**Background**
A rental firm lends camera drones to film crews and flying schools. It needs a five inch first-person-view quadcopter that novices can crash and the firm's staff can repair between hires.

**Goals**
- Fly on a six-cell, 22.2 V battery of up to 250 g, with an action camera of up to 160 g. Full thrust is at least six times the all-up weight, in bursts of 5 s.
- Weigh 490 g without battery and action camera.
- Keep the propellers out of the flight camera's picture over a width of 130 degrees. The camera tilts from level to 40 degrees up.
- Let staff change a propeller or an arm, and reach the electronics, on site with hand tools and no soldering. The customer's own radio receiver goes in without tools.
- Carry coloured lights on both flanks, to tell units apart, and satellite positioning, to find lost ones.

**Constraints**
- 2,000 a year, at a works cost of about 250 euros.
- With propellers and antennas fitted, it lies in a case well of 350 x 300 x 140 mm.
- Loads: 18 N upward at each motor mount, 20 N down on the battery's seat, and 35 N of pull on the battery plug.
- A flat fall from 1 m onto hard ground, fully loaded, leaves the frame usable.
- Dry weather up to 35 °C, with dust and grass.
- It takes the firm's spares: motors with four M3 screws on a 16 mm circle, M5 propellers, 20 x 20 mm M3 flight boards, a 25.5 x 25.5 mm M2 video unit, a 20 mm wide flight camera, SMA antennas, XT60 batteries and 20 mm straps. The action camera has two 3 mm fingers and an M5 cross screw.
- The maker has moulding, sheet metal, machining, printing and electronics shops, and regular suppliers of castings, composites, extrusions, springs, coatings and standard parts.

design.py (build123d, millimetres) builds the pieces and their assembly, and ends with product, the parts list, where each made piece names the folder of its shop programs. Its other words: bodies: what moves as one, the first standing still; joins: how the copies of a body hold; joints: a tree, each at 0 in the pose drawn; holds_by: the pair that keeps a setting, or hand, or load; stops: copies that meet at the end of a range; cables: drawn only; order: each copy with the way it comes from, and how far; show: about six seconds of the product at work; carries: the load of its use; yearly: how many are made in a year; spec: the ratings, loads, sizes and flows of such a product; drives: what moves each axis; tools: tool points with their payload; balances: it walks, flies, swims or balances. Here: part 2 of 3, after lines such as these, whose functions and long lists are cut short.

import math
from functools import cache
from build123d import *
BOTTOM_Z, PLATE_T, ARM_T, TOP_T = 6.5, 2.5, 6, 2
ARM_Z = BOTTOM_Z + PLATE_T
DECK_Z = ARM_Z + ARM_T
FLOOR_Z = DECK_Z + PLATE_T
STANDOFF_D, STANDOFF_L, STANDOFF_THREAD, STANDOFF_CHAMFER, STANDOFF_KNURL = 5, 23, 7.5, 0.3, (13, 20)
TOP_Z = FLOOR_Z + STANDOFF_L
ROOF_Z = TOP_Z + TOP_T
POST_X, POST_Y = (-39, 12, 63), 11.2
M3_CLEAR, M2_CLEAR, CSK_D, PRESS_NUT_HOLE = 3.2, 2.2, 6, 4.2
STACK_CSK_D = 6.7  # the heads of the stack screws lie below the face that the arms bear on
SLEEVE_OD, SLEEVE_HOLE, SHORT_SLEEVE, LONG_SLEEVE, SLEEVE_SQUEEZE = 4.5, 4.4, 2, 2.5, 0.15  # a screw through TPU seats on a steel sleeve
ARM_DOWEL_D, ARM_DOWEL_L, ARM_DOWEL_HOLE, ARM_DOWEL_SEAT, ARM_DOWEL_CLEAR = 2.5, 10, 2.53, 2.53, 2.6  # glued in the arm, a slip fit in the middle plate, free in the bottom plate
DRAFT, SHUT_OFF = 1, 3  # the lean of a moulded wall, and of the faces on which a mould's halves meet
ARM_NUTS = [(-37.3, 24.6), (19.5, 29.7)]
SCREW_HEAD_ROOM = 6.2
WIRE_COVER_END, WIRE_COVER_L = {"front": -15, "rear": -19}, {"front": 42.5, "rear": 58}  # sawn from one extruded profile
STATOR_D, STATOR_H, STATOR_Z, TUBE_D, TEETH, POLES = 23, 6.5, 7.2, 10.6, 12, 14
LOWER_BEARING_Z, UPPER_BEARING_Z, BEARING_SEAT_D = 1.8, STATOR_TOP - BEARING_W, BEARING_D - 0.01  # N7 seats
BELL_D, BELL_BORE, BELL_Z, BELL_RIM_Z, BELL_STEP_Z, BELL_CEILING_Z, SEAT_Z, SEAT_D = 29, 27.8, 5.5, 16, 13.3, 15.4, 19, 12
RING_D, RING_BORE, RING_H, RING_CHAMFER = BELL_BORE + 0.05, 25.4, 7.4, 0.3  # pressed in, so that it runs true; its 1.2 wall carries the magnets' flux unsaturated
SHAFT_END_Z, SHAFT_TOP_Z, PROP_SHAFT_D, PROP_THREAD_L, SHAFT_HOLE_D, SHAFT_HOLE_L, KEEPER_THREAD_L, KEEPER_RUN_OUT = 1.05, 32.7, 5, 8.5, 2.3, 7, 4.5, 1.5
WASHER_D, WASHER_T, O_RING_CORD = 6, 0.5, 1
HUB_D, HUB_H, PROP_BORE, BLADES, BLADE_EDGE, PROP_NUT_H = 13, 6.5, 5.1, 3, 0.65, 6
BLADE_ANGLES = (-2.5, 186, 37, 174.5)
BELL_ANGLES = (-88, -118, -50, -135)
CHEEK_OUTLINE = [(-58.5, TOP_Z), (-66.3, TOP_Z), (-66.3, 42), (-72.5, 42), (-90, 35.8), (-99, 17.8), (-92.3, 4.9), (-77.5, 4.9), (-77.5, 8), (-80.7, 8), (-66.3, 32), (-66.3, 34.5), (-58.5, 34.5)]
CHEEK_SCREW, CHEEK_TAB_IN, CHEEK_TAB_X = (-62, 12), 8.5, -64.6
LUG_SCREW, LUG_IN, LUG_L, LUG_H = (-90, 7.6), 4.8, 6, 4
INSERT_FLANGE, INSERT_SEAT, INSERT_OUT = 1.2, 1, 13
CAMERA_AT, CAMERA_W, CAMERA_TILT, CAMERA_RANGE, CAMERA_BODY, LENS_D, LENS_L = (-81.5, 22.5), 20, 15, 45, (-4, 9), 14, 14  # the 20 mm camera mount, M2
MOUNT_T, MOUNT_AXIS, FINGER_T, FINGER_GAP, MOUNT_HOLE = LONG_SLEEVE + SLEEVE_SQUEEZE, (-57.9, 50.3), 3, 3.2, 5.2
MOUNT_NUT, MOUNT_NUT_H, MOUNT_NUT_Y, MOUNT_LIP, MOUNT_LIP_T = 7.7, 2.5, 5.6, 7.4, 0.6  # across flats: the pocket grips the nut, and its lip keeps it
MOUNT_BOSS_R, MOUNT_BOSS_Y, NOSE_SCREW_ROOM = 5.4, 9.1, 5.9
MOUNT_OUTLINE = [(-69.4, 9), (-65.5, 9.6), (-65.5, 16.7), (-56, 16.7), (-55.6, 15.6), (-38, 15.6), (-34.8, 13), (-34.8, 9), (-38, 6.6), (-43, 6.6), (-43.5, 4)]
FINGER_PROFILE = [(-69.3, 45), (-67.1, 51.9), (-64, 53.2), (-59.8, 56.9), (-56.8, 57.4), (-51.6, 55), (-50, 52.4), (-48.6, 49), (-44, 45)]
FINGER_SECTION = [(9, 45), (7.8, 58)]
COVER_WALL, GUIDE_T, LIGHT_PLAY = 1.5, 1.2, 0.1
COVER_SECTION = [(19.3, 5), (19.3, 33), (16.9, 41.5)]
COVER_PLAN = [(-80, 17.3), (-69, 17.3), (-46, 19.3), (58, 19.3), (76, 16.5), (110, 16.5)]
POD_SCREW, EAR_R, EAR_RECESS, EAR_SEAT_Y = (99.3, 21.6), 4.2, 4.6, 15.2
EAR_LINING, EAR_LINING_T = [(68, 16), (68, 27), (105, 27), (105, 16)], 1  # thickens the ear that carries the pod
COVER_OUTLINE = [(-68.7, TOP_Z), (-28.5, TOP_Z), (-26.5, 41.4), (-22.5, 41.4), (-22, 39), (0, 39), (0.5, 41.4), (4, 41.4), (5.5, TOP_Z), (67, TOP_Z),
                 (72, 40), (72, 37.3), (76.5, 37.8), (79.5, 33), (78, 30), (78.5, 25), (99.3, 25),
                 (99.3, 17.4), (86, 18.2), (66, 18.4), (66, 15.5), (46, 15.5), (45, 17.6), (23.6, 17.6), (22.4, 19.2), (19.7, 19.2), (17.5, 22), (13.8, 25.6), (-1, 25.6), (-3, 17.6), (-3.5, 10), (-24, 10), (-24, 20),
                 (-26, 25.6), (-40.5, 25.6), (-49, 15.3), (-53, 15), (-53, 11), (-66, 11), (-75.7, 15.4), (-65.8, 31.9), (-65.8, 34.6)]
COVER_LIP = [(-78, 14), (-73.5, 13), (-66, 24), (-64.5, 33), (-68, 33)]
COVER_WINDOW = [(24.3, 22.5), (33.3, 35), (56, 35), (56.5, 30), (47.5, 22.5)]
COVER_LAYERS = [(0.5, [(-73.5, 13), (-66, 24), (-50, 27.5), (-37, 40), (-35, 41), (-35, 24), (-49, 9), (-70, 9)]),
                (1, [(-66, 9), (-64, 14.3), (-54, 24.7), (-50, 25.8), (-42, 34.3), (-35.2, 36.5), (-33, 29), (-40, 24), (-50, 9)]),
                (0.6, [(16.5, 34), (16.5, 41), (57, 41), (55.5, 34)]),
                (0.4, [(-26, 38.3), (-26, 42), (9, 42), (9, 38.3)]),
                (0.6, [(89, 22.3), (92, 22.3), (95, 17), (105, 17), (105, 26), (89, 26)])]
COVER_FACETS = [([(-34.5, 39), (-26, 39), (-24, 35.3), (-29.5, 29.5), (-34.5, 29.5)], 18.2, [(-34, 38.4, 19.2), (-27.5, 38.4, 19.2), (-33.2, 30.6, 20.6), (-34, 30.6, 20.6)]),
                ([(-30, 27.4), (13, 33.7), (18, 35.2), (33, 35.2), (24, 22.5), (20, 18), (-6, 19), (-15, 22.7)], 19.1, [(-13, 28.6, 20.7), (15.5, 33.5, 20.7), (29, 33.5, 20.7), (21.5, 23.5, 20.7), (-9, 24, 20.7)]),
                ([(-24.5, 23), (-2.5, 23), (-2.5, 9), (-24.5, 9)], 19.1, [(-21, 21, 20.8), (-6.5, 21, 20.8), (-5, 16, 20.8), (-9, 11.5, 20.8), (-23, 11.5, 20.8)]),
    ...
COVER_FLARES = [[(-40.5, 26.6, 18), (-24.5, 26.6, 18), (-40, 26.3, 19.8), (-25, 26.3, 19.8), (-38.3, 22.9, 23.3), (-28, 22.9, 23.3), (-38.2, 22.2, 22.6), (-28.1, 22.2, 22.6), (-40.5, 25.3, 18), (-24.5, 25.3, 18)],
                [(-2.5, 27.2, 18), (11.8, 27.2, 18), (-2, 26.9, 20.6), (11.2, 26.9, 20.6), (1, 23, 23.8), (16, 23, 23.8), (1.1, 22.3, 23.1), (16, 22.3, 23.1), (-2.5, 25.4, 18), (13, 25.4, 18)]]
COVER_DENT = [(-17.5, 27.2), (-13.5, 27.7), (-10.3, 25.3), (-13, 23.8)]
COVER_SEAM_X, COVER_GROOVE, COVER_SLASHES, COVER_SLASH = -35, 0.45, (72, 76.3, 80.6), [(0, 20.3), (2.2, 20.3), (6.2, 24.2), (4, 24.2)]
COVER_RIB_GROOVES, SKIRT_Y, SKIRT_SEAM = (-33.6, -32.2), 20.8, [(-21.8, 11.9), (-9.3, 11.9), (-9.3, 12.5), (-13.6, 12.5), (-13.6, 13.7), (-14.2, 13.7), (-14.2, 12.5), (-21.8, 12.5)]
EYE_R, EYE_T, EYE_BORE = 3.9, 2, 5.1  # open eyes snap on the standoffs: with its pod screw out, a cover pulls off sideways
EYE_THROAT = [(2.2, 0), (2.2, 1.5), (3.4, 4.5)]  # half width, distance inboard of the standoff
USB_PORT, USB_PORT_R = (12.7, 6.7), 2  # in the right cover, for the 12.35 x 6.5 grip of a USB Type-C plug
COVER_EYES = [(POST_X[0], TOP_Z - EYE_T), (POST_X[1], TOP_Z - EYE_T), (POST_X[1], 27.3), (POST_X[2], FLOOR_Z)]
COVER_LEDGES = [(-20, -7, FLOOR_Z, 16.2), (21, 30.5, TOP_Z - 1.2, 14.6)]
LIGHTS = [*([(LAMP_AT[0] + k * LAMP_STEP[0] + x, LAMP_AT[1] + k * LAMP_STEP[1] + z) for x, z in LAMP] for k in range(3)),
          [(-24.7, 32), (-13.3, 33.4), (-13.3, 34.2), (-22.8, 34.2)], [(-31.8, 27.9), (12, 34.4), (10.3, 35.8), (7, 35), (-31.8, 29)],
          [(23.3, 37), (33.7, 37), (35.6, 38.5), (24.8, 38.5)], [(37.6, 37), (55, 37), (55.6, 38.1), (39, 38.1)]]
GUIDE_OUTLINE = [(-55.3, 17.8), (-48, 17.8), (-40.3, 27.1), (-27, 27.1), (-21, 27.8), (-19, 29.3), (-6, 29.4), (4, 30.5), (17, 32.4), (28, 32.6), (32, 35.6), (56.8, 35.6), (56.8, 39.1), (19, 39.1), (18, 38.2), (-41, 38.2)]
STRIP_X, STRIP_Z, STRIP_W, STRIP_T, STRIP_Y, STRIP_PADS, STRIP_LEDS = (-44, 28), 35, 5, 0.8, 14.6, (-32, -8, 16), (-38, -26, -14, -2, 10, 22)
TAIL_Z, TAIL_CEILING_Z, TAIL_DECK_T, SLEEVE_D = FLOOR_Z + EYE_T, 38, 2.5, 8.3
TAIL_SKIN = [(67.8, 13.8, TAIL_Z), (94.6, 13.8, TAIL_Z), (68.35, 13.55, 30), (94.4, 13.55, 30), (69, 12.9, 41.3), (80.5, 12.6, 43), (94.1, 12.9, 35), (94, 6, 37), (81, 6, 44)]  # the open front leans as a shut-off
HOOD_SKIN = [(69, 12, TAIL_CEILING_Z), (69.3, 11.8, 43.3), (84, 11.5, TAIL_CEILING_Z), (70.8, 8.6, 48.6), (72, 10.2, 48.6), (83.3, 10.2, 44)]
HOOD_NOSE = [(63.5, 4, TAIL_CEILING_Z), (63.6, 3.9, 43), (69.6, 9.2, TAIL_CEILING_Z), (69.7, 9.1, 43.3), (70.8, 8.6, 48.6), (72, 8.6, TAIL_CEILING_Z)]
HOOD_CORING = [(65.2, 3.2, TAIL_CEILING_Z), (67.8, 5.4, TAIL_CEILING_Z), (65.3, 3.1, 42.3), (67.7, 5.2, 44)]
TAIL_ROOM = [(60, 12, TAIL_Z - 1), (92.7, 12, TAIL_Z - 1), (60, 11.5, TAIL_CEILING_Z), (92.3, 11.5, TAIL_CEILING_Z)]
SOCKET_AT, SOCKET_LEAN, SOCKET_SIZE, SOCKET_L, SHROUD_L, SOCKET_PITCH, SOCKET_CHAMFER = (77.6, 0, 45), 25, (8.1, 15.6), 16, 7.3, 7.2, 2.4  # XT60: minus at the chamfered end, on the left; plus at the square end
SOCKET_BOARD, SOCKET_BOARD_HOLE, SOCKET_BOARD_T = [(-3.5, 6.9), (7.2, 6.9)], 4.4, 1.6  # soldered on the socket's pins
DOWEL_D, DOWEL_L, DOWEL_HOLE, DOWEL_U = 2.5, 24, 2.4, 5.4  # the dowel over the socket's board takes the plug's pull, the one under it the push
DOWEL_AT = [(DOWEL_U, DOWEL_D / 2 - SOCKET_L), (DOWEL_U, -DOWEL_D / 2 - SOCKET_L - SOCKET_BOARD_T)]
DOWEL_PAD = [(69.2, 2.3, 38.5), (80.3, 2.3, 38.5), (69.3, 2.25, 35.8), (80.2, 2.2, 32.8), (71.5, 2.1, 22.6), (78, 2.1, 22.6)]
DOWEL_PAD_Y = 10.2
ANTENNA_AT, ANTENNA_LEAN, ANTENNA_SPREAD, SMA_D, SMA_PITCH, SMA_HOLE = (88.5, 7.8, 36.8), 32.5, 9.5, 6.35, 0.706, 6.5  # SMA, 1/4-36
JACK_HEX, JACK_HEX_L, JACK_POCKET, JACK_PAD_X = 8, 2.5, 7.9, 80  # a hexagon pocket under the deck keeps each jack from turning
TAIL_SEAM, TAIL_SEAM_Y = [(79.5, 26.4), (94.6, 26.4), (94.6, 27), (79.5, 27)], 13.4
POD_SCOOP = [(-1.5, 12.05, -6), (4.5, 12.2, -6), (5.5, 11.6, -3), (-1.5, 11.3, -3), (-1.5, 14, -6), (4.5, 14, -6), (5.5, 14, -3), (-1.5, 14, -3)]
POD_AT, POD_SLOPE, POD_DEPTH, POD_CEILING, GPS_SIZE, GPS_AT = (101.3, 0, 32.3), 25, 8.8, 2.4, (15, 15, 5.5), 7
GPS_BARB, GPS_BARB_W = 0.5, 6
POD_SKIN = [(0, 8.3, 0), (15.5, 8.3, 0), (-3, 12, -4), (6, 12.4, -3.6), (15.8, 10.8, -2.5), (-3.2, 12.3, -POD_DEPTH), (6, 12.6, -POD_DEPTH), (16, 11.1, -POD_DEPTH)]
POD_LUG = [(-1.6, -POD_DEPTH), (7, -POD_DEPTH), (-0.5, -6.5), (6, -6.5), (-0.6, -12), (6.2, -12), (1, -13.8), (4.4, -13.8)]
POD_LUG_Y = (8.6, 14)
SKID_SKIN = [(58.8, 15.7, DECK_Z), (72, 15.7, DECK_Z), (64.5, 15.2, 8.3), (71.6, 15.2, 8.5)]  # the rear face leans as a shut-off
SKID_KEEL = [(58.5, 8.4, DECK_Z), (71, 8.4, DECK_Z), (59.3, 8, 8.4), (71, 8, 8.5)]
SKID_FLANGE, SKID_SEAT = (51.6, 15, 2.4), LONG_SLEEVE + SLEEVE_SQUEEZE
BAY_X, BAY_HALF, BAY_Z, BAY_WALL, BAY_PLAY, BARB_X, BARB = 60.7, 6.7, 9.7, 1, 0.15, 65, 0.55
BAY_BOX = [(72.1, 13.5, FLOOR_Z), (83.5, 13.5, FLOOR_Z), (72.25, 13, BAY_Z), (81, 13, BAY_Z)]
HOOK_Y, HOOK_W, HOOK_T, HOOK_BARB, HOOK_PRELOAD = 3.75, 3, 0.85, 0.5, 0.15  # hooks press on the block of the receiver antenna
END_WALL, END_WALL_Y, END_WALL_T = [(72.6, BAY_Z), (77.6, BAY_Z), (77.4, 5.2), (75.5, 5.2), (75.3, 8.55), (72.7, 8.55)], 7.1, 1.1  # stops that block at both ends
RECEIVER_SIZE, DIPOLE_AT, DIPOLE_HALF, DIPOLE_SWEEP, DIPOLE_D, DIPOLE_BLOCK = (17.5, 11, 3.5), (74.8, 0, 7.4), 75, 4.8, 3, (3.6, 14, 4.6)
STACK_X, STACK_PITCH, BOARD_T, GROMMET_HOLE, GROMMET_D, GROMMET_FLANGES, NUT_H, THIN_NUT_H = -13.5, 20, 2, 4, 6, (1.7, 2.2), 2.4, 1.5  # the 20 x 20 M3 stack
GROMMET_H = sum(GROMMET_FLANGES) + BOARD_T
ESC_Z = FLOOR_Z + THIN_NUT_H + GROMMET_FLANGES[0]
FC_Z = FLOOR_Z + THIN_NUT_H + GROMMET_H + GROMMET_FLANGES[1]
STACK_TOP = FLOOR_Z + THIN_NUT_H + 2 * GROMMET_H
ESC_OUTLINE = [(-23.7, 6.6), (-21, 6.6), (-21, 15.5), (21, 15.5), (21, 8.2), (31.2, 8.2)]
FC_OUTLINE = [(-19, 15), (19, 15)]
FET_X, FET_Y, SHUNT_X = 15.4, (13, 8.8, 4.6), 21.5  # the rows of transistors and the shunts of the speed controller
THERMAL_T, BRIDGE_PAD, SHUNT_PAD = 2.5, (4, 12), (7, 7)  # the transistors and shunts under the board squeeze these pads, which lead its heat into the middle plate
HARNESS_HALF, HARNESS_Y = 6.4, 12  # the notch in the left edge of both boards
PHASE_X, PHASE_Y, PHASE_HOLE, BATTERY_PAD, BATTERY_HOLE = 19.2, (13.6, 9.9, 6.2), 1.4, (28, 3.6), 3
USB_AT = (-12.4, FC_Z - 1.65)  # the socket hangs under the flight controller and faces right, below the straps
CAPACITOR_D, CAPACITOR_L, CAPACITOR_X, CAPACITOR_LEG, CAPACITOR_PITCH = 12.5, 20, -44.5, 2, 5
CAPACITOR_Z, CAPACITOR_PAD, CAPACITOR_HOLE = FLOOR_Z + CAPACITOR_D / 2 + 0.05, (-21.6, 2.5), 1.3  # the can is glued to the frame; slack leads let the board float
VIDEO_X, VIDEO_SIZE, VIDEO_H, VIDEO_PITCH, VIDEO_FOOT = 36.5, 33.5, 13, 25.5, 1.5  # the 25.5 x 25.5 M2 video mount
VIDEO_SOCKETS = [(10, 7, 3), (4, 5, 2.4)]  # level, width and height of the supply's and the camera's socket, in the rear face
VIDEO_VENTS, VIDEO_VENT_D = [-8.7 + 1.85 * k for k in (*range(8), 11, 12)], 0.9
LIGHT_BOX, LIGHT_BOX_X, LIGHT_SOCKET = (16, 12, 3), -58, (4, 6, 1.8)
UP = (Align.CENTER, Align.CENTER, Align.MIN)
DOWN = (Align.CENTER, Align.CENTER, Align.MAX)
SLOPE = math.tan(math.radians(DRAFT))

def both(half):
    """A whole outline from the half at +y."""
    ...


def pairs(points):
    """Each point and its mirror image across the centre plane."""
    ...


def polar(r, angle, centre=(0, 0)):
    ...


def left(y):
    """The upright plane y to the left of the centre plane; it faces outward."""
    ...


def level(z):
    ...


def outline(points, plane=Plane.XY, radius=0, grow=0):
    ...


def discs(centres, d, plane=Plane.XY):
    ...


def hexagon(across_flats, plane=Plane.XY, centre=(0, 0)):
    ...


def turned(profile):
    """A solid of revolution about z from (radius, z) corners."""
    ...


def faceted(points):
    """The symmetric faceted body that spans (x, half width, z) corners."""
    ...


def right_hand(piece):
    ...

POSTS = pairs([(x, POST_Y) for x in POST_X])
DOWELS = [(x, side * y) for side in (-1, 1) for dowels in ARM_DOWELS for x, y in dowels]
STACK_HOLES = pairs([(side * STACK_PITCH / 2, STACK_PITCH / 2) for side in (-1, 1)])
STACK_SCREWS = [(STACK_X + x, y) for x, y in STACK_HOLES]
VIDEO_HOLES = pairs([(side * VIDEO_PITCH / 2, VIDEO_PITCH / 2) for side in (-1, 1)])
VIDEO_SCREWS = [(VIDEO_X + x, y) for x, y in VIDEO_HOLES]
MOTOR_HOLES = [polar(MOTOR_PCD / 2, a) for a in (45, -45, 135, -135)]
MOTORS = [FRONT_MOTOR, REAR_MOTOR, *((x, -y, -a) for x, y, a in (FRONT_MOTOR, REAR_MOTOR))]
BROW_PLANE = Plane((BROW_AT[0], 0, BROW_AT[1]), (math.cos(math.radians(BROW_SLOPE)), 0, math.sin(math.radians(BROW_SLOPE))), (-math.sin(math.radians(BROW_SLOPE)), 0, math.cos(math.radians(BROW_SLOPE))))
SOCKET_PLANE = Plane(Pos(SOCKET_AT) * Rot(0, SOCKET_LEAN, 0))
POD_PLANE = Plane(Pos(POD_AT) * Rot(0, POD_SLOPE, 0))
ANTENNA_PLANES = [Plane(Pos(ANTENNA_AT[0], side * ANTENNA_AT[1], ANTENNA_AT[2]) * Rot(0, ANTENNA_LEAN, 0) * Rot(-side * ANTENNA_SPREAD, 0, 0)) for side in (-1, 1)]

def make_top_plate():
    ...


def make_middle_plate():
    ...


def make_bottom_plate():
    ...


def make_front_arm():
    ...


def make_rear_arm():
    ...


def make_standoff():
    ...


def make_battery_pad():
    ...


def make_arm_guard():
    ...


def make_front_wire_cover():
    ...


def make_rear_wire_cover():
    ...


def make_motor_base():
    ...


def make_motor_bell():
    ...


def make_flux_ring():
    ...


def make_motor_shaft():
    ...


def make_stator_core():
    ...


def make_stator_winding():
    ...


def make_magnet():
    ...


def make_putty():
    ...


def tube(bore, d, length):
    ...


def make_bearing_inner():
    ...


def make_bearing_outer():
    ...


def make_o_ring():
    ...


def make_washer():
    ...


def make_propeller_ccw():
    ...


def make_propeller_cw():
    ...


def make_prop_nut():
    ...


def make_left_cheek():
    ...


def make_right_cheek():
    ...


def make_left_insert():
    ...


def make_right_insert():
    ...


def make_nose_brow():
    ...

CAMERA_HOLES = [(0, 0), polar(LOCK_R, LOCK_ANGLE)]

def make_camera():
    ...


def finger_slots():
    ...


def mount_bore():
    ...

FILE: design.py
def make_action_mount():
    with BuildPart() as fingers:
        extrude(outline(FINGER_PROFILE, left(-10)), 20)
        extrude(outline([*FINGER_SECTION, *((-y, z) for y, z in FINGER_SECTION[::-1])], Plane.YZ), -80, mode=Mode.INTERSECT)
    with BuildPart() as boss:
        with BuildSketch(left(MOUNT_NUT_Y)):
            with Locations(MOUNT_AXIS):
                Circle(MOUNT_BOSS_R)
                Trapezoid(2 * MOUNT_BOSS_R + 0.2, MOUNT_AXIS[1] - ROOF_Z, 90 - 0.7, align=(Align.CENTER, Align.MAX))
        extrude(amount=MOUNT_BOSS_Y - MOUNT_NUT_Y)
        split(bisect_by=Plane((0, -MOUNT_BOSS_Y, ROOF_Z + MOUNT_T), z_dir=(0, -1, SLOPE * 0.6)), keep=Keep.BOTTOM)
    (x0, y1), (x1, _) = MOUNT_OUTLINE[2:4]
    with BuildPart() as part:
        extrude(outline(both(MOUNT_OUTLINE), level(ROOF_Z)), MOUNT_T)
        for side in (-1, 1):
            extrude(outline([(x0, side * y1), (x1, side * y1), (x1, side * 15.4), (x0, side * 15.4)], level(ROOF_Z)), 0.1 - TOP_T)
        add([fingers.part, boss.part])
        add([finger_slots(), mount_bore()], mode=Mode.SUBTRACT)
        extrude(discs(POSTS[:2] + pairs([CHEEK_SCREW]), SLEEVE_HOLE, level(ROOF_Z)), MOUNT_T, mode=Mode.SUBTRACT)
        extrude(discs(pairs([CHEEK_SCREW]), NOSE_SCREW_ROOM, level(ROOF_Z + SHORT_SLEEVE + SLEEVE_SQUEEZE)), LONG_SLEEVE - SHORT_SLEEVE, mode=Mode.SUBTRACT)
    return part.part


# ---- Side covers and lights

@cache
def crown(inset=0, reach=1):
    """All that lies inboard of the left cover's main surface less inset, running on by reach past its ends."""
    plan = [(COVER_PLAN[0][0] - reach, COVER_PLAN[0][1]), *COVER_PLAN[1:-1], (COVER_PLAN[-1][0] + reach, COVER_PLAN[-1][1])]
    section = [(COVER_SECTION[0][0], COVER_SECTION[0][1] - reach), *COVER_SECTION[1:], (COVER_SECTION[-1][0], COVER_SECTION[-1][1] + reach)]
    (x0, _), (x1, _), (_, z0), (_, z1) = plan[0], plan[-1], section[0], section[-1]
    with BuildPart() as part:
        extrude(outline([(x0, reach), *((x, inset - y) for x, y in plan), (x1, reach)], level(z0)), z1 - z0)
        extrude(outline([(reach, z0), *((inset - y, z) for y, z in section), (reach, z1)], Plane.YZ.offset(x0)), x1 - x0, mode=Mode.INTERSECT)
    return part.part


def through(points, grow=0):
    """An outline drawn through the whole left side."""
    with BuildPart() as part:
        extrude(outline(points, left(1), grow=grow), 30)
    return part.part


def standing(points):
    """The faceted body on the left side that spans (x, z, distance from the centre plane) corners."""
    with BuildPart() as part:
        ConvexPolyhedron([(x, -y, z) for x, z, y in points])
    return part.part


@cache
def cover_skin():
    with BuildPart() as part:
        add(crown())
        for rise, points in COVER_LAYERS:
            add(crown(-rise) & through(points))
        for foot, y, peaks in COVER_FACETS:
            add(standing([*((x, z, depth) for x, z in foot for depth in (12, y)), *peaks]))
        with BuildSketch(left(1)):
            Polygon(*COVER_OUTLINE, align=None)
            with Locations(POD_SCREW):
                Circle(EAR_R)
            Polygon(*COVER_WINDOW, align=None, mode=Mode.SUBTRACT)
        extrude(amount=30, mode=Mode.INTERSECT)
    return part.part


def cover_eye(x, z):
    """A lug that reaches in from the wall and snaps round a standoff."""
    wall, tip = COVER_SECTION[0][0], POST_Y - EYE_R
    lean = (wall - tip) * SLOPE * 0.6
    with BuildPart() as part:
        with BuildSketch(level(z)):
            with Locations((x, -POST_Y)):
                Circle(EYE_R)
            Polygon((x - EYE_R, -POST_Y), (x + EYE_R, -POST_Y), (x + EYE_R + 0.4, -wall), (x - EYE_R - 0.4, -wall), align=None)
        extrude(amount=EYE_T)
        extrude(outline([(-wall, z - lean / 3), (-tip, z + lean / 1.5), (-tip, z + EYE_T - lean / 1.5), (-wall, z + EYE_T + lean / 3)], Plane.YZ.offset(x)), 6, both=True, mode=Mode.INTERSECT)
        add(crown(COVER_WALL / 2), mode=Mode.INTERSECT)
        extrude(outline([(x + w, reach - POST_Y) for reach, w in both([p[::-1] for p in EYE_THROAT])]), TOP_Z + 1, mode=Mode.SUBTRACT)
    return part.part


@cache
def make_left_cover():
    seams = [[(x - 0.3, z), (x + 0.3, z), (x + 0.3, 42), (x - 0.3, 42)] for x, z in ((COVER_SEAM_X, 35), *((x, 39.1) for x in COVER_RIB_GROOVES))]
    with BuildPart() as part:
        add(cover_skin())
        add([standing(flare) for flare in COVER_FLARES])
        add(crown(COVER_WALL), mode=Mode.SUBTRACT)
        add((cover_skin() & through(EAR_LINING)) - crown(COVER_WALL + EAR_LINING_T))
        add([through(light, LIGHT_PLAY) for light in LIGHTS], mode=Mode.SUBTRACT)
        for groove in (*seams, COVER_LIP, *([(x0 + x, z) for x, z in COVER_SLASH] for x0 in COVER_SLASHES)):
            add(through(groove) - crown(COVER_GROOVE), mode=Mode.SUBTRACT)
        add(through(COVER_DENT) - crown(-0.6), mode=Mode.SUBTRACT)
        extrude(outline(SKIRT_SEAM, left(SKIRT_Y - COVER_GROOVE)), 1, mode=Mode.SUBTRACT)
        for x0, x1, z, y in COVER_LEDGES:
            add(through([(x0, z), (x1, z), (x1, z + 1.2), (x0, z + 1.2)]) & crown(COVER_WALL / 2) - Pos(0, -y, 0) * Solid.make_box(200, 30, 50, Plane((-100, 0, 0))))
        for x, z in COVER_EYES:
            add(cover_eye(x, z))
        extrude(discs(POSTS[::2], EYE_BORE), TOP_Z, mode=Mode.SUBTRACT)
        extrude(discs([POD_SCREW], M2_CLEAR, left(0)), 20, mode=Mode.SUBTRACT)
        extrude(discs([POD_SCREW], EAR_RECESS, left(EAR_SEAT_Y)), 5, mode=Mode.SUBTRACT)
    return part.part


def make_right_cover():
    with BuildPart() as part:
        add(right_hand(make_left_cover()))
        with BuildSketch(left(-FC_OUTLINE[0][1])):
            with Locations(USB_AT):
                RectangleRounded(*USB_PORT, USB_PORT_R)
        extrude(amount=-10, mode=Mode.SUBTRACT)
    return part.part


@cache
def make_left_light_guide():
    with BuildPart() as part:
        add(through(GUIDE_OUTLINE) & crown(COVER_WALL))
        for k, light in enumerate(LIGHTS):
            add(through(light, -LIGHT_PLAY) & crown(-1 if k < 3 else 0 if k < 5 else -0.5))
        add(crown(COVER_WALL + GUIDE_T), mode=Mode.SUBTRACT)
        for x in STRIP_PADS:
            with BuildSketch(left(STRIP_Y)):
                with Locations((x, STRIP_Z)):
                    Rectangle(2, STRIP_W - 1.4)
            extrude(amount=2.5)
        add(crown(COVER_WALL) + [through(light) for light in LIGHTS], mode=Mode.INTERSECT)
    return part.part


def make_right_light_guide():
    return right_hand(make_left_light_guide())


def make_light_strip():
    with BuildPart() as part:
        Box(STRIP_X[1] - STRIP_X[0], STRIP_W, STRIP_T, align=UP)
    return part.part


# ---- Tail

def socket_outline(plane, grow=0):
    (a, b), c = (size / 2 for size in SOCKET_SIZE), SOCKET_CHAMFER
    return outline([(-a, c - b), (c - a, -b), (a - c, -b), (a, c - b), (a, b), (-a, b)], plane, grow=grow)


def socket_pocket():
    with BuildPart() as part:
        extrude(socket_outline(SOCKET_PLANE, -0.04), -12)
    return part.part


def dowel_bores(d, reach):
    """The ways of the two dowels in the socket's frame, from its middle to reach on its left."""
    with BuildPart() as part:
        extrude(discs(DOWEL_AT, d, left(0)), reach)
    return part.part


@cache
def tail_skin():
    with BuildPart() as body:
        add(faceted(TAIL_SKIN))
        for plane in ANTENNA_PLANES:
            split(bisect_by=plane, keep=Keep.BOTTOM)
    with BuildPart() as hood:
        add([faceted(HOOD_SKIN), faceted(HOOD_NOSE)])
        split(bisect_by=SOCKET_PLANE, keep=Keep.BOTTOM)
    with BuildPart() as part:
        add([body.part, hood.part])
    return part.part


def sleeve_bore(post):
    with BuildPart() as part:
        with Locations((*post, TAIL_Z)):
            Cone(STANDOFF_D / 2 + 0.25, STANDOFF_D / 2 + 0.03, TOP_Z - TAIL_Z, align=UP)
    return part.part


def tail_room(deck):
    with BuildPart() as part:
        add(faceted(TAIL_ROOM))
        for plane in ANTENNA_PLANES:
            split(bisect_by=plane.offset(-deck), keep=Keep.BOTTOM)
    return part.part


def jack_pocket(plane):
    """The seat of a jack's hexagon, open straight downward."""
    corners = lambda size, n: [plane.from_local_coords((*polar(size / math.sqrt(3), angle), -n)) for angle in range(0, 360, 60)]
    ends = (TAIL_DECK_T, TAIL_DECK_T + JACK_HEX_L + 0.1)
    with BuildPart() as part:
        ConvexPolyhedron([corner - Vector(0, 0, drop) for n in ends for size, drop in ((JACK_POCKET, 0), (JACK_POCKET + 0.15, 4)) for corner in corners(size, n)])
    return part.part


def make_tail():
    with BuildPart() as front_room:
        add(tail_room(TAIL_DECK_T))
        split(bisect_by=Plane((JACK_PAD_X, 0, TAIL_CEILING_Z), z_dir=(1, 0, SLOPE)), keep=Keep.BOTTOM)
    with BuildPart() as part:
        add(tail_skin())
        add([front_room.part, tail_room(TAIL_DECK_T + JACK_HEX_L), socket_pocket(), faceted(HOOD_CORING)], mode=Mode.SUBTRACT)
        add([jack_pocket(plane) for plane in ANTENNA_PLANES], mode=Mode.SUBTRACT)
        for side in (-1, 1):
            extrude(discs([(POST_X[2], side * POST_Y)], SLEEVE_D, level(TAIL_Z)), TOP_Z - TAIL_Z, taper=DRAFT)
            with Locations((0, side * 12.6)):
                add(faceted([(65.5, 1.1, TAIL_Z), (69.9, 1.1, TAIL_Z), (65.7, 0.7, TOP_Z), (69.6, 0.7, TOP_Z)]))
            with Locations((0, side * DOWEL_PAD_Y)):
                add(faceted(DOWEL_PAD))
            extrude(outline(TAIL_SEAM, left(side * TAIL_SEAM_Y)), side, mode=Mode.SUBTRACT)
        add([sleeve_bore(post) for post in POSTS[4:]], mode=Mode.SUBTRACT)
        add(SOCKET_PLANE.location * Pos(0, DOWEL_L) * dowel_bores(DOWEL_HOLE, 2 * DOWEL_L), mode=Mode.SUBTRACT)
        for plane in ANTENNA_PLANES:
            extrude(discs([(0, 0)], SMA_HOLE, plane), -TAIL_DECK_T, mode=Mode.SUBTRACT)
    return part.part


def make_socket():
    with BuildPart() as part:
        extrude(socket_outline(Plane.XY), -SOCKET_L)
        extrude(socket_outline(Plane.XY, -0.5), -SHROUD_L, mode=Mode.SUBTRACT)
        extrude(discs(pairs([(0, SOCKET_PITCH / 2)]), 3.5), -SOCKET_L, mode=Mode.SUBTRACT)
    return part.part


def make_socket_pin():
    return turned([(0, -SOCKET_L - 4), (2.1, -SOCKET_L - 4), (2.1, -SOCKET_L), (1.75, -SOCKET_L), (1.75, -1.4), (1.1, -0.5), (0, -0.5)])


def make_socket_board():
    with BuildPart() as part:
        extrude(outline(both(SOCKET_BOARD), radius=1), SOCKET_BOARD_T)
        extrude(discs(pairs([(0, SOCKET_PITCH / 2)]), SOCKET_BOARD_HOLE), SOCKET_BOARD_T, mode=Mode.SUBTRACT)
    return part.part


def dowel(d, length):
    r, lead = d / 2, d / 10
    return turned([(0, 0), (r - lead, 0), (r, lead), (r, length - lead), (r - lead, length), (0, length)])


def make_antenna_jack():
    z = -TAIL_DECK_T
    with BuildPart() as part:
        add(turned([(0, z - 6), (1.5, z - 6), (1.5, z), (SMA_D / 2, z), (SMA_D / 2, 8.5), (0, 8.5)]))
        extrude(hexagon(JACK_HEX, level(z)), -JACK_HEX_L)
    return part.part


def make_jack_nut():
    with BuildPart() as part:
        extrude(hexagon(8), 2.3)
        Cylinder(4.4, 0.5, align=UP)
        Cylinder(SMA_D / 2, 3, align=UP, mode=Mode.SUBTRACT)
    return part.part


def make_antenna_plug():
    with BuildPart() as part:
        extrude(hexagon(8, level(5.5)), 6)
        add(turned([(0, 3.8), (3.9, 3.8), (3.9, 11.5), (3.3, 12), (0, 12)]))
        Cylinder(SMA_D / 2, 8.5, align=UP, mode=Mode.SUBTRACT)
    return part.part


def make_antenna_stem():
    return turned([(0, 12), (2.9, 12), (2.9, 20), (2.4, 24), (2.4, 32), (1.9, 32), (1.9, 72.5), (3.2, 72.5), (3.2, 76.5), (0, 76.5)])


def make_antenna_cap():
    with BuildPart() as part:
        extrude(discs([(0, 0)], 15.6, level(76.5)), 16)
        fillet(part.edges().filter_by(GeomType.CIRCLE), 2.4)
        add(turned([(7.5, 79.6), (8, 79.6), (8, 80), (7.5, 80)]), mode=Mode.SUBTRACT)
    return part.part


def pod_room():
    a, b = GPS_SIZE[0] / 2 - 0.04, GPS_SIZE[1] / 2 - 0.04
    return faceted([(GPS_AT + side * (a + grow), b + grow, n) for side in (-1, 1) for grow, n in ((0, -POD_CEILING), (0.07, -POD_DEPTH))])


def pod_bore(side):
    """The seat of a heat-set insert, and the room for its screw's tip."""
    at = POD_PLANE.to_local_coords(Vector(POD_SCREW[0], 0, POD_SCREW[1]))
    with BuildPart() as part:
        extrude(discs([(at.X, at.Z)], 3, left(side * (POD_LUG_Y[0] - 0.3))), side * 30)
    return part.part


def make_satellite_pod():
    (y0, y1), middle, under = POD_LUG_Y, sum(POD_LUG_Y) / 2, -POD_CEILING - GPS_SIZE[2]
    with BuildPart() as part:
        add(faceted(POD_SKIN))
        for side in (-1, 1):
            ConvexPolyhedron([(u, side * y, n) for u, y, n in POD_SCOOP], mode=Mode.SUBTRACT)
            with Locations((0, side * middle)):
                add(faceted([(u, (y1 - y0) / 2 - abs(n + POD_DEPTH) * SLOPE * 0.6, n) for u, n in POD_LUG]))
        add([pod_room(), pod_bore(1), pod_bore(-1)], mode=Mode.SUBTRACT)
        with Locations((GPS_AT, 0)), PolarLocations(GPS_SIZE[0] / 2, 2):
            add(faceted([(u, GPS_BARB_W / 2, n) for u, n in ((0.2, under), (-GPS_BARB, under), (-GPS_BARB, under - 0.2), (0, -POD_DEPTH), (0.2, -POD_DEPTH))]))
    return part.part


def make_gps():
    with BuildPart() as part:
        Box(*GPS_SIZE, align=DOWN)
        with Locations((0, 0, -GPS_SIZE[2])):
            Box(4, 8, 2, align=DOWN)
    return part.part


def barb(side, grow=0):
    """The catch on the receiver bay's flank: a lead-in of 16 degrees forward, a ramp of 30 degrees aft."""
    y = BAY_HALF - 0.3
    return outline([(BARB_X - 3, side * y), (BARB_X, side * (BAY_HALF + BARB)), (BARB_X + 0.6, side * (BAY_HALF + BARB)), (BARB_X + 2.1, side * y)], level(DECK_Z), grow=grow)


def skid_tunnel():
    half = BAY_HALF + BAY_PLAY
    with BuildPart() as part:
        add(faceted([(BAY_X - BAY_PLAY, half, DECK_Z), (75, half, DECK_Z), (BAY_X - 0.05, half - 0.1, BAY_Z), (75, half - 0.1, BAY_Z)]))
        for side in (-1, 1):
            extrude(barb(side, 0.05), -2.2)
    return part.part


def make_skid():
    x, half, thick = SKID_FLANGE
    with BuildPart() as part:
        add([faceted(SKID_SKIN), faceted(SKID_KEEL), faceted([(x, half, DECK_Z), (63, half, DECK_Z), (x + 0.1, half - 0.3, DECK_Z - thick), (63, half - 0.3, DECK_Z - thick)])])
        add(skid_tunnel(), mode=Mode.SUBTRACT)
        extrude(discs(POSTS[4:], SCREW_HEAD_ROOM - 0.2, level(DECK_Z - SKID_SEAT)), -6, taper=-DRAFT, mode=Mode.SUBTRACT)
        extrude(discs(POSTS[4:], SLEEVE_HOLE), DECK_Z, mode=Mode.SUBTRACT)
    return part.part


BAY_TONGUE = [(BAY_X, BAY_HALF, DECK_Z), (74, BAY_HALF, DECK_Z), (BAY_X + 0.1, BAY_HALF - 0.1, BAY_Z), (74, BAY_HALF - 0.1, BAY_Z)]


def bay_room():
    hollow = lambda points, back: [(x + BAY_WALL * (1 if k % 2 == 0 else back), y - BAY_WALL, z + BAY_WALL * (k > 1)) for k, (x, y, z) in enumerate(points)]
    with BuildPart() as part:
        add([faceted(hollow(BAY_TONGUE, 1)), faceted(hollow(BAY_BOX, -1))])
        add(faceted([(x, BAY_HALF - BAY_WALL, z) for x in (71, 75) for z in (DECK_Z, FLOOR_Z)]))
    return part.part


def hook_window():
    """The opening over a pair of hooks, through which the mould forms their barbs."""
    half, z = DIPOLE_BLOCK[0] / 2, BAY_Z - DIPOLE_BLOCK[2] - 0.05
    lean = math.tan(math.radians(SHUT_OFF))
    return faceted([(end * (half + gap), HOOK_W / 2 + (top - z) * lean, top) for end in (-1, 1) for gap, top in ((-HOOK_PRELOAD, z), (0.11, BAY_Z + BAY_WALL))])

def hook():
    half, z = DIPOLE_BLOCK[0] / 2, BAY_Z - DIPOLE_BLOCK[2] - 0.05
    with BuildPart() as part:
        add(faceted([(half - HOOK_BARB, HOOK_W / 2, z), (half - HOOK_BARB, HOOK_W / 2, z - 0.3), (half + 0.2, HOOK_W / 2 - 0.05, z - 1.2), (half + HOOK_T - 0.1, HOOK_W / 2 - 0.05, z - 1.2),
                     (half, HOOK_W / 2 + 0.06, BAY_Z), (half + HOOK_T + 0.1, HOOK_W / 2 + 0.06, BAY_Z)]))
    return part.part


HOOKS = pairs([(DIPOLE_AT[0], HOOK_Y)])


def make_receiver_bay():
    with BuildPart() as part:
        add([faceted(BAY_TONGUE), faceted(BAY_BOX)])
        for side in (-1, 1):
            extrude(barb(side), -2)
            with BuildPart(mode=Mode.PRIVATE) as wall:
                extrude(outline(END_WALL, left(side * END_WALL_Y)), side * END_WALL_T)
                with Locations((0, -side * (END_WALL_Y + END_WALL_T / 2))):
                    add(faceted([(x, END_WALL_T / 2 - (BAY_Z - z) * SLOPE, z) for x in (70, 80) for z in (BAY_Z, 5)]), mode=Mode.INTERSECT)
            add(wall.part)
        with Locations(*HOOKS):
            with PolarLocations(0, 2):
                add(hook())
            add(hook_window(), mode=Mode.SUBTRACT)
        add(bay_room(), mode=Mode.SUBTRACT)
    return part.part


def make_receiver():
    with BuildPart() as part:
        Box(*RECEIVER_SIZE[:2], 1, align=UP)
        Box(RECEIVER_SIZE[0] - 6, RECEIVER_SIZE[1] - 2, RECEIVER_SIZE[2], align=UP)
    return part.part


def make_dipole():
    with BuildPart() as part:
        Box(*DIPOLE_BLOCK)
        for side in (-1, 1):
            with Locations(Rot(0, 0, side * DIPOLE_SWEEP) * Rot(-side * 90, 0, 0)):
                add(turned([(0, 5), (1, 5), (1, DIPOLE_HALF - 6), (DIPOLE_D / 2, DIPOLE_HALF - 5.5), (DIPOLE_D / 2, DIPOLE_HALF - 0.6), (0.9, DIPOLE_HALF), (0, DIPOLE_HALF)]))
    return part.part


# ---- Boards and radios

def stack_board(half):
    k, edge = len(half) // 2, max(y for _, y in half)
    notch = [(HARNESS_HALF, -edge), (HARNESS_HALF, -HARNESS_Y), (-HARNESS_HALF, -HARNESS_Y), (-HARNESS_HALF, -edge)]
    with BuildPart() as part:
        extrude(outline([*both(half)[:-k], *notch, *both(half)[-k:]], radius=1), BOARD_T)
        extrude(discs(STACK_HOLES, GROMMET_HOLE), BOARD_T, mode=Mode.SUBTRACT)
    return part.part


def make_speed_controller():
    with BuildPart() as part:
        add(stack_board(ESC_OUTLINE))
        extrude(discs(pairs([(side * PHASE_X, y) for side in (-1, 1) for y in PHASE_Y]), PHASE_HOLE), BOARD_T, mode=Mode.SUBTRACT)
        extrude(discs(pairs([BATTERY_PAD]), BATTERY_HOLE), BOARD_T, mode=Mode.SUBTRACT)
        extrude(discs(pairs([CAPACITOR_PAD]), CAPACITOR_HOLE), BOARD_T, mode=Mode.SUBTRACT)
    return part.part


def make_flight_controller():
    return stack_board(FC_OUTLINE)


def make_grommet():
    r, neck, z = GROMMET_D / 2, GROMMET_HOLE / 2, GROMMET_FLANGES[0]
    return turned([(1.5, 0), (r - 0.5, 0), (r, 0.8), (r, z), (neck, z), (neck, z + BOARD_T), (r, z + BOARD_T), (r, GROMMET_H - 0.8), (r - 0.5, GROMMET_H), (1.5, GROMMET_H)])


def thermal_pad(size):
    with BuildPart() as part:
        Box(*size, THERMAL_T, align=UP)
    return part.part


def make_capacitor():
    with BuildPart() as part:
        Cylinder(CAPACITOR_D / 2, CAPACITOR_L, align=DOWN)
        fillet(part.edges().filter_by(GeomType.CIRCLE), 0.6)
        extrude(discs(pairs([(0, CAPACITOR_PITCH / 2)]), 0.6), CAPACITOR_LEG)
    return part.part


def make_video_unit():
    top = VIDEO_FOOT + VIDEO_H
    with BuildPart() as part:
        with BuildSketch(level(VIDEO_FOOT)):
            RectangleRounded(VIDEO_SIZE, VIDEO_SIZE, 2.5)
        extrude(amount=VIDEO_H)
        extrude(discs(VIDEO_HOLES, 4.5), VIDEO_FOOT)
        with Locations((1, 0, top)), GridLocations(2.5, 0, 11, 1):
            Box(1.6, VIDEO_SIZE, 2.6, align=DOWN, mode=Mode.SUBTRACT)
        for side in (-1, 1):
            with Locations((0, side * VIDEO_SIZE / 2, 0)):
                with Locations((1.5, 0, 10.8)):
                    Box(12, 3, 1.2, mode=Mode.SUBTRACT)
                with Locations((0, 0, 7)):
                    Box(VIDEO_SIZE, 1, 1.6, mode=Mode.SUBTRACT)
            extrude(discs([(x, 7) for x in VIDEO_VENTS], VIDEO_VENT_D, left(side * VIDEO_SIZE / 2)), -side * 1.5, mode=Mode.SUBTRACT)
        for z, width, height in VIDEO_SOCKETS:
            with Locations((VIDEO_SIZE / 2, 0, z)):
                Box(6, width, height, mode=Mode.SUBTRACT)
        extrude(discs([(9.7, 10.8)], 1.8, left(VIDEO_SIZE / 2)), -1, mode=Mode.SUBTRACT)
        extrude(discs(VIDEO_HOLES, 2), 5, mode=Mode.SUBTRACT)
    return part.part


def make_light_controller():
    with BuildPart() as part:
        Box(*LIGHT_BOX, align=UP)
        with Locations(*pairs([(0, LIGHT_BOX[1] / 2, LIGHT_BOX[2] / 2)])):
            Box(*LIGHT_SOCKET, mode=Mode.SUBTRACT)
    return part.part


# ---- Screws and nuts

def screw(head, d, length, socket):
    """head: its (radius, z) corners from the shank outward and up; the shank points down from z = 0."""
    top = head[-1][1]
    with BuildPart() as part:
        add(turned([(0, -length), (d * 0.38, -length), (d / 2, d * 0.12 - length), *head, (0, top)]))
        extrude(hexagon(socket, level(top)), -socket * 0.55, mode=Mode.SUBTRACT)
    return part.part


def button_screw(length):
    return screw([(1.5, 0), (2.85, 0), (2.85, 0.25), (2.6, 0.66), (2, 1.25), (1.25, 1.65)], 3, length, 2)


def sunk_screw(length):
    return screw([(1.5, -1.5), (CSK_D / 2 - 0.1, -0.1), (CSK_D / 2 - 0.1, 0)], 3, length, 2)


def cap_screw(length):
    return screw([(1, 0), (1.9, 0), (1.9, 1.8), (1.75, 2)], 2, length, 1.5)


def flanged_screw(length):
    return screw([(1, 0), (2.4, 0), (2.4, 0.4), (1.75, 0.4), (1.5, 0.9), (0.9, 1.3)], 2, length, 1.3)


def nut(height, collar=0):
    with BuildPart() as part:
        extrude(hexagon(5.5), height)
        if collar:
            add(turned([(0, height), (2.6, height), (2.2, height + collar), (0, height + collar)]))
        Cylinder(1.5, height + collar, align=UP, mode=Mode.SUBTRACT)
    return part.part


def make_mount_nut():
    with BuildPart() as part:
        extrude(hexagon(8), MOUNT_NUT_H)
        Cylinder(5 / 2, MOUNT_NUT_H, align=UP, mode=Mode.SUBTRACT)
    return part.part


def make_press_nut():
    shank = PRESS_NUT_HOLE / 2 + 0.03  # its knurl, 4.7 across, broaches into the plate and is drawn at its root
    return turned([(1.5, -1.5), (shank - 0.15, -1.5), (shank, -1.2), (shank, 0), (2.78, 0), (2.78, 1.5), (1.5, 1.5)])


def make_pod_insert():
    return turned([(1, -3), (1.5, -3), (1.5, 0), (1, 0)])


FLIP = Rot(180, 0, 0)
ARM_TIPS = [Pos(x, y) * Rot(0, 0, heading) for x, y, heading in MOTORS]
STATORS = [tip * Pos(0, 0, DECK_Z) for tip in ARM_TIPS]
ROTORS = [Pos(x, y, DECK_Z) * Rot(0, 0, angle) for (x, y, _), angle in zip(MOTORS, BELL_ANGLES)]
PROPS = [Pos(x, y, DECK_Z + SEAT_Z) * Rot(0, 0, angle) for (x, y, _), angle in zip(MOTORS, BLADE_ANGLES)]
CAMERA = Pos(CAMERA_AT[0], 0, CAMERA_AT[1]) * Rot(0, CAMERA_TILT, 0)
outward = lambda side: Rot(-side * 90, 0, 0)

if __name__ == "__main__":
    front_arm, rear_arm, standoff, guard = make_front_arm(), make_rear_arm(), make_standoff(), make_arm_guard()
    front_wire_cover, rear_wire_cover = make_front_wire_cover(), make_rear_wire_cover()
    base, bell, ring, shaft, magnet = make_motor_base(), make_motor_bell(), make_flux_ring(), make_motor_shaft(), make_magnet()
    core, winding, inner, outer = make_stator_core(), make_stator_winding(), make_bearing_inner(), make_bearing_outer()
    o_ring, washer, prop_nut, ccw, cw = make_o_ring(), make_washer(), make_prop_nut(), make_propeller_ccw(), make_propeller_cw()
    button = {length: button_screw(length) for length in (6, 10, 12, 16)}
    sunk = {length: sunk_screw(length) for length in (8, 22)}
    cap = {length: cap_screw(length) for length in (4, 5, 6)}
    press_nut, plain_nut, lock_nut, grommet, pod_insert = make_press_nut(), nut(THIN_NUT_H), nut(NUT_H, 1.6), make_grommet(), make_pod_insert()
    jack, jack_nut, plug, stem, antenna_cap = make_antenna_jack(), make_jack_nut(), make_antenna_plug(), make_antenna_stem(), make_antenna_cap()
    strip, pin, putty, camera_screw = make_light_strip(), make_socket_pin(), make_putty(), flanged_screw(6)
    socket_dowel, arm_dowel, bridge_pad = dowel(DOWEL_D, DOWEL_L), dowel(ARM_DOWEL_D, ARM_DOWEL_L), thermal_pad(BRIDGE_PAD)
    short_sleeve, long_sleeve = (tube(M3_CLEAR, SLEEVE_OD, length) for length in (SHORT_SLEEVE, LONG_SLEEVE))
    assembly = Compound(children=[
        Pos(0, 0, DECK_Z) * make_middle_plate(),  # Middle plate-1
        Pos(0, 0, BOTTOM_Z) * make_bottom_plate(),  # Bottom plate-1
        Pos(0, 0, TOP_Z) * make_top_plate(),  # Top plate-1
        Pos(0, 0, ROOF_Z) * make_battery_pad(),  # Battery pad-1
        *[place * front_arm for place in (Pos(0, 0, ARM_Z), Pos(0, 0, DECK_Z) * FLIP)],  # Front arm
        *[place * rear_arm for place in (Pos(0, 0, ARM_Z), Pos(0, 0, DECK_Z) * FLIP)],  # Rear arm
        *[Pos(x, y, ARM_Z + (ARM_T - ARM_DOWEL_L) / 2) * arm_dowel for x, y in DOWELS],  # Arm dowel
        *[Pos(x, y, FLOOR_Z) * standoff for x, y in POSTS],  # Standoff
        *[Pos(x, y, FLOOR_Z) * press_nut for x, y in pairs(ARM_NUTS)],  # Press nut
        *[Pos(x, y, BOTTOM_Z) * FLIP * button[12] for x, y in pairs(ARM_NUTS)],  # Outer arm screw
        *[Pos(x, y, BOTTOM_Z) * FLIP * button[16] for x, y in POSTS[:4]],  # Inner arm screw
        *[Pos(x, y, ROOF_Z) * sunk[8] for x, y in POSTS[2:]],  # Top screw
        *[tip * guard for tip in ARM_TIPS],  # Arm guard
        *[place * Pos(WIRE_COVER_END["front"], 0) * front_wire_cover for place in STATORS[::2]],  # Front wire cover
        *[place * Pos(WIRE_COVER_END["rear"], 0) * rear_wire_cover for place in STATORS[1::2]],  # Rear wire cover
        *[tip * Pos(s, w, ARM_Z - SHORT_SLEEVE) * short_sleeve for tip in ARM_TIPS for s, w in MOTOR_HOLES[:2]],  # Guard sleeve
        *[tip * Pos(s, w, ARM_Z - SHORT_SLEEVE) * FLIP * button[12] for tip in ARM_TIPS for s, w in MOTOR_HOLES[:2]],  # Guard screw
        *[tip * Pos(s, w, ARM_Z) * FLIP * button[10] for tip in ARM_TIPS for s, w in MOTOR_HOLES[2:]],  # Motor screw
        *[place * base for place in STATORS],  # Motor base
        *[place * core for place in STATORS],  # Stator core
        *[place * winding for place in STATORS],  # Stator winding
        *[place * Pos(0, 0, z) * outer for place in STATORS for z in (LOWER_BEARING_Z, UPPER_BEARING_Z)],  # Bearing outer ring
        *[place * Pos(0, 0, z) * inner for place in ROTORS for z in (LOWER_BEARING_Z, UPPER_BEARING_Z)],  # Bearing inner ring
        *[place * bell for place in ROTORS],  # Motor bell
        *[place * Pos(0, 0, BELL_STEP_Z - RING_H) * ring for place in ROTORS],  # Flux ring
        *[place * Rot(0, 0, k * 360 / POLES) * magnet for place in ROTORS for k in range(POLES)],  # Magnet
        *[place * putty for place in ROTORS],  # Balancing putty
        *[place * shaft for place in ROTORS],  # Motor shaft
        *[place * Pos(0, 0, (SHAFT_END_Z + LOWER_BEARING_Z) / 2) * o_ring for place in ROTORS],  # O-ring
        *[place * Pos(0, 0, SHAFT_END_Z - WASHER_T) * washer for place in ROTORS],  # Shaft washer
        *[place * Pos(0, 0, SHAFT_END_Z - WASHER_T) * FLIP * cap[4] for place in ROTORS],  # Shaft screw
        *[PROPS[k] * ccw for k in (0, 3)],  # Propeller CCW
        *[PROPS[k] * cw for k in (1, 2)],  # Propeller CW
        *[place * Pos(0, 0, HUB_H) * prop_nut for place in PROPS],  # Propeller nut
        Location() * make_left_cheek(),  # Left cheek-1
        Location() * make_right_cheek(),  # Right cheek-1
        *[Pos(x, y, BOTTOM_Z) * FLIP * button[6] for x, y in pairs([LUG_SCREW])],  # Cheek screw
        Location() * make_left_insert(),  # Left camera insert-1
        Location() * make_right_insert(),  # Right camera insert-1
        BROW_PLANE.location * make_nose_brow(),  # Nose brow-1
        CAMERA * make_camera(),  # Camera-1
        *[CAMERA * Pos(x, side * INSERT_OUT, z) * outward(side) * camera_screw for side in (-1, 1) for x, z in CAMERA_HOLES],  # Camera screw
        Location() * make_action_mount(),  # Action camera mount-1
        Pos(MOUNT_AXIS[0], -MOUNT_NUT_Y, MOUNT_AXIS[1]) * outward(-1) * make_mount_nut(),  # Mount nut-1
        *[Pos(x, y, ROOF_Z) * short_sleeve for x, y in pairs([CHEEK_SCREW])],  # Nose sleeve
        *[Pos(x, y, ROOF_Z) * long_sleeve for x, y in POSTS[:2]],  # Mount sleeve
        *[Pos(x, y, ROOF_Z + SHORT_SLEEVE) * button[10] for x, y in pairs([CHEEK_SCREW])],  # Nose screw
        *[Pos(x, y, ROOF_Z + LONG_SLEEVE) * button[10] for x, y in POSTS[:2]],  # Mount screw
        Location() * make_left_cover(),  # Left cover-1
        Location() * make_right_cover(),  # Right cover-1
        Location() * make_left_light_guide(),  # Left light guide-1
        Location() * make_right_light_guide(),  # Right light guide-1
        *[Pos(sum(STRIP_X) / 2, side * (STRIP_Y - STRIP_T), STRIP_Z) * outward(side) * strip for side in (-1, 1)],  # Light strip
        Pos(LIGHT_BOX_X, 0, ARM_Z) * make_light_controller(),  # Light controller-1
        Location() * make_tail(),  # Tail-1
        SOCKET_PLANE.location * make_socket(),  # Battery socket-1
        *[SOCKET_PLANE.location * Pos(0, side * SOCKET_PITCH / 2) * pin for side in (-1, 1)],  # Socket pin
        SOCKET_PLANE.location * Pos(0, 0, -SOCKET_L - SOCKET_BOARD_T) * make_socket_board(),  # Socket board-1
        *[SOCKET_PLANE.location * Pos(u, DOWEL_L / 2, n) * outward(-1) * socket_dowel for u, n in DOWEL_AT],  # Socket dowel
        *[plane.location * jack for plane in ANTENNA_PLANES],  # Antenna jack
        *[plane.location * jack_nut for plane in ANTENNA_PLANES],  # Jack nut
        *[plane.location * plug for plane in ANTENNA_PLANES],  # Antenna plug
        *[plane.location * stem for plane in ANTENNA_PLANES],  # Antenna stem
        *[plane.location * antenna_cap for plane in ANTENNA_PLANES],  # Antenna cap
        POD_PLANE.location * make_satellite_pod(),  # Satellite pod-1
        POD_PLANE.location * Pos(GPS_AT, 0, -POD_CEILING) * make_gps(),  # Satellite module-1
        *[Pos(POD_SCREW[0], side * (POD_LUG_Y[1] - 0.05), POD_SCREW[1]) * outward(side) * pod_insert for side in (-1, 1)],  # Pod insert
        *[Pos(POD_SCREW[0], side * EAR_SEAT_Y, POD_SCREW[1]) * outward(side) * cap[5] for side in (-1, 1)],  # Pod screw
        Location() * make_skid(),  # Skid-1
        *[Pos(x, y, DECK_Z - LONG_SLEEVE) * long_sleeve for x, y in POSTS[4:]],  # Skid sleeve
        *[Pos(x, y, DECK_Z - LONG_SLEEVE) * FLIP * button[10] for x, y in POSTS[4:]],  # Skid screw
        Location() * make_receiver_bay(),  # Receiver bay-1
        Pos(BAY_X + BAY_WALL + 0.5 + RECEIVER_SIZE[0] / 2, 0, BAY_Z + BAY_WALL) * make_receiver(),  # Receiver-1
        Pos(DIPOLE_AT) * make_dipole(),  # Receiver antenna-1
        *[Pos(x, y, DECK_Z + (STACK_CSK_D - CSK_D) / 2) * FLIP * sunk[22] for x, y in STACK_SCREWS],  # Stack screw
        *[Pos(x, y, FLOOR_Z) * plain_nut for x, y in STACK_SCREWS],  # Stack nut
        *[Pos(x, y, STACK_TOP) * lock_nut for x, y in STACK_SCREWS],  # Stack lock nut
        *[Pos(x, y) * place * grommet for place in (Pos(0, 0, FLOOR_Z + THIN_NUT_H), Pos(0, 0, STACK_TOP) * FLIP) for x, y in STACK_SCREWS],  # Grommet
        *[Pos(x, y, FLOOR_Z) * bridge_pad for x, y in pairs([(STACK_X + side * FET_X, FET_Y[1]) for side in (-1, 1)])],  # Bridge thermal pad
        Pos(STACK_X + SHUNT_X, 0, FLOOR_Z) * thermal_pad(SHUNT_PAD),  # Shunt thermal pad-1
        Pos(STACK_X, 0, ESC_Z) * make_speed_controller(),  # Speed controller-1
        Pos(STACK_X, 0, FC_Z) * make_flight_controller(),  # Flight controller-1
        Pos(CAPACITOR_X, 0, CAPACITOR_Z) * Rot(0, 90, 0) * make_capacitor(),  # Capacitor-1
        Pos(VIDEO_X, 0, FLOOR_Z) * make_video_unit(),  # Video unit-1
        *[Pos(x, y, DECK_Z) * FLIP * cap[6] for x, y in VIDEO_SCREWS],  # Video screw
    ])


def copies(name, *numbers):
    return [f"{name}-{n}" for n in numbers]


def series(name, count, first=1):
    return copies(name, *range(first, first + count))


def made(folder, material, finish, **more):
    return {"folder": folder, "material": material, "finish": finish, **more}


def bought(name, finish, material=None, grams=None, **more):
    return {"bought": name, "finish": finish, **({"material": material} if material else {}), **({"grams": grams} if grams else {}), **more}


def locked(name, *details, **more):
    return bought(f"{name} with thread lock patch", *details, **more)


def thread(male, d, pitch, start, end):
    return {"male": male, "d": d, "pitch": pitch, "from": list(start), "to": list(end)}


def axial(male, d, pitch, z0, z1, x=0, y=0):
    return thread(male, d, pitch, (x, y, z0), (x, y, z1))


def sunk_bought(length, finish, kind=locked):
    return kind(f"DIN 7991 countersunk socket screw M3x{length}", finish, "steel", threads=[axial(True, 3, 0.5, -1.5, -length)])


def cheek_threads(side):
    return [axial(False, 3, 0.5, ARM_Z, ARM_Z + LUG_H, LUG_SCREW[0], side * LUG_SCREW[1]), axial(False, 3, 0.5, TOP_Z, CHEEK_OUTLINE[-1][1], CHEEK_SCREW[0], side * CHEEK_SCREW[1])]


CARBON, WEAVE = "carbon fibre", "#242426 plastic"
FRAME, ANODISED, BLACK, STEEL, DARK = "aluminium 7075-T6", "#262628 anodised", "#29292b plastic", "stainless steel", "blackened steel"
STATOR, ANTENNA, SOCKET = "frameless brushless motor stator 2306.5, 12 slots, wound for 1900 KV, 25 V 45 A", "5.8 GHz circular antenna with SMA plug, 90 mm", "XT60 male connector, 60 A"
ROTOR_NAMES = ["front left rotor", "rear left rotor", "front right rotor", "rear right rotor"]
PROP_COPIES = ["Propeller CCW-1", "Propeller CW-1", "Propeller CW-2", "Propeller CCW-2"]
ARM_COPIES = ["Front arm-1", "Rear arm-1", "Front arm-2", "Rear arm-2"]
WIRE_COVER_COPIES = ["Front wire cover-1", "Rear wire cover-1", "Front wire cover-2", "Rear wire cover-2"]
THERMAL_PADS = [*series("Bridge thermal pad", 4), "Shunt thermal pad-1"]
ABOVE, BELOW, LEFT, RIGHT, AFT, AHEAD = [0, 0, 1], [0, 0, -1], [0, -1, 0], [0, 1, 0], [1, 0, 0], [-1, 0, 0]


def magnets(n):
    return series("Magnet", POLES, POLES * (n - 1) + 1)


def put(names, way=None, travel=30):
    return {"put": [names] if isinstance(names, str) else names, **({"from": list(way), "travel": travel} if way else {})}


def pinned(host, pins, way):
    """Dowels are glued or sleeves pressed into a piece, and it is then fitted from that way."""
    return [{"group": host, "steps": [put(host), put(pins, way, 15)]}, put(f"@{host}", way, 20)]


def motor_steps(n):
    bearing = lambda k: [f"Bearing outer ring-{k}", f"Bearing inner ring-{k}"]
    return [{"group": f"bell {n}", "steps": [put(f"Motor bell-{n}"), put(f"Motor shaft-{n}", BELOW, 35), put(f"Flux ring-{n}", BELOW, 12), put(magnets(n), BELOW, 12),
                                             {"put": [f"Balancing putty-{n}"], "in_place": "poured"}]},
            {"group": f"motor {n}", "steps": [put(f"Motor base-{n}"), put(bearing(2 * n - 1), BELOW, 10),
                                              put(bearing(2 * n), ABOVE, 10), put([f"Stator core-{n}", f"Stator winding-{n}"], ABOVE, 12),
                                              put(f"@bell {n}", ABOVE, 20), put(f"O-ring-{n}", BELOW, 6), put(f"Shaft washer-{n}", BELOW, 6), put(f"Shaft screw-{n}", BELOW, 10)]},
            put(f"@motor {n}", ABOVE, 10), put(copies("Motor screw", 2 * n - 1, 2 * n), BELOW, 15),
            *pinned(f"Arm guard-{n}", copies("Guard sleeve", 2 * n - 1, 2 * n), BELOW), put(copies("Guard screw", 2 * n - 1, 2 * n), BELOW, 20)]


def board_steps(name, first):
    return [{"group": name, "steps": [put(f"{name}-1"), put(series("Grommet", 4, first), BELOW if first == 1 else ABOVE, 8)]}, put(f"@{name}", ABOVE, 30)]


def cover_steps(side, n, inward):
    return [{"group": f"{side} cover", "steps": [put(f"{side} cover-1"), put(f"{side} light guide-1", inward, 20), put(f"Light strip-{n}", inward, 15)]}, put(f"@{side} cover", [-v for v in inward], 10)]


def cable(d, *stations, finish="black rubber"):
    """stations: a point and a direction on the frame, or with a body's name before them."""
    return {"d": d, "finish": finish, "through": [[s[0] if len(s) == 3 else "frame", list(s[-2]), list(s[-1])] for s in stations]}


def harness(cores, across, *stations):
    """Cores of 0.7 mm side by side in the direction across: ground, supply, and the signals."""
    shifted = lambda k: [(Vector(point) + Vector(across) * 0.75 * (k - (cores - 1) / 2), way) for point, way in stations]
    return [cable(0.7, *shifted(k), finish=("black", "red", "yellow")[min(k, 2)] + " rubber") for k in range(cores)]


def other_side(wire):
    return {**wire, "through": [[body, [p[0], -p[1], p[2]], [v[0], -v[1], v[2]]] for body, p, v in wire["through"]]}
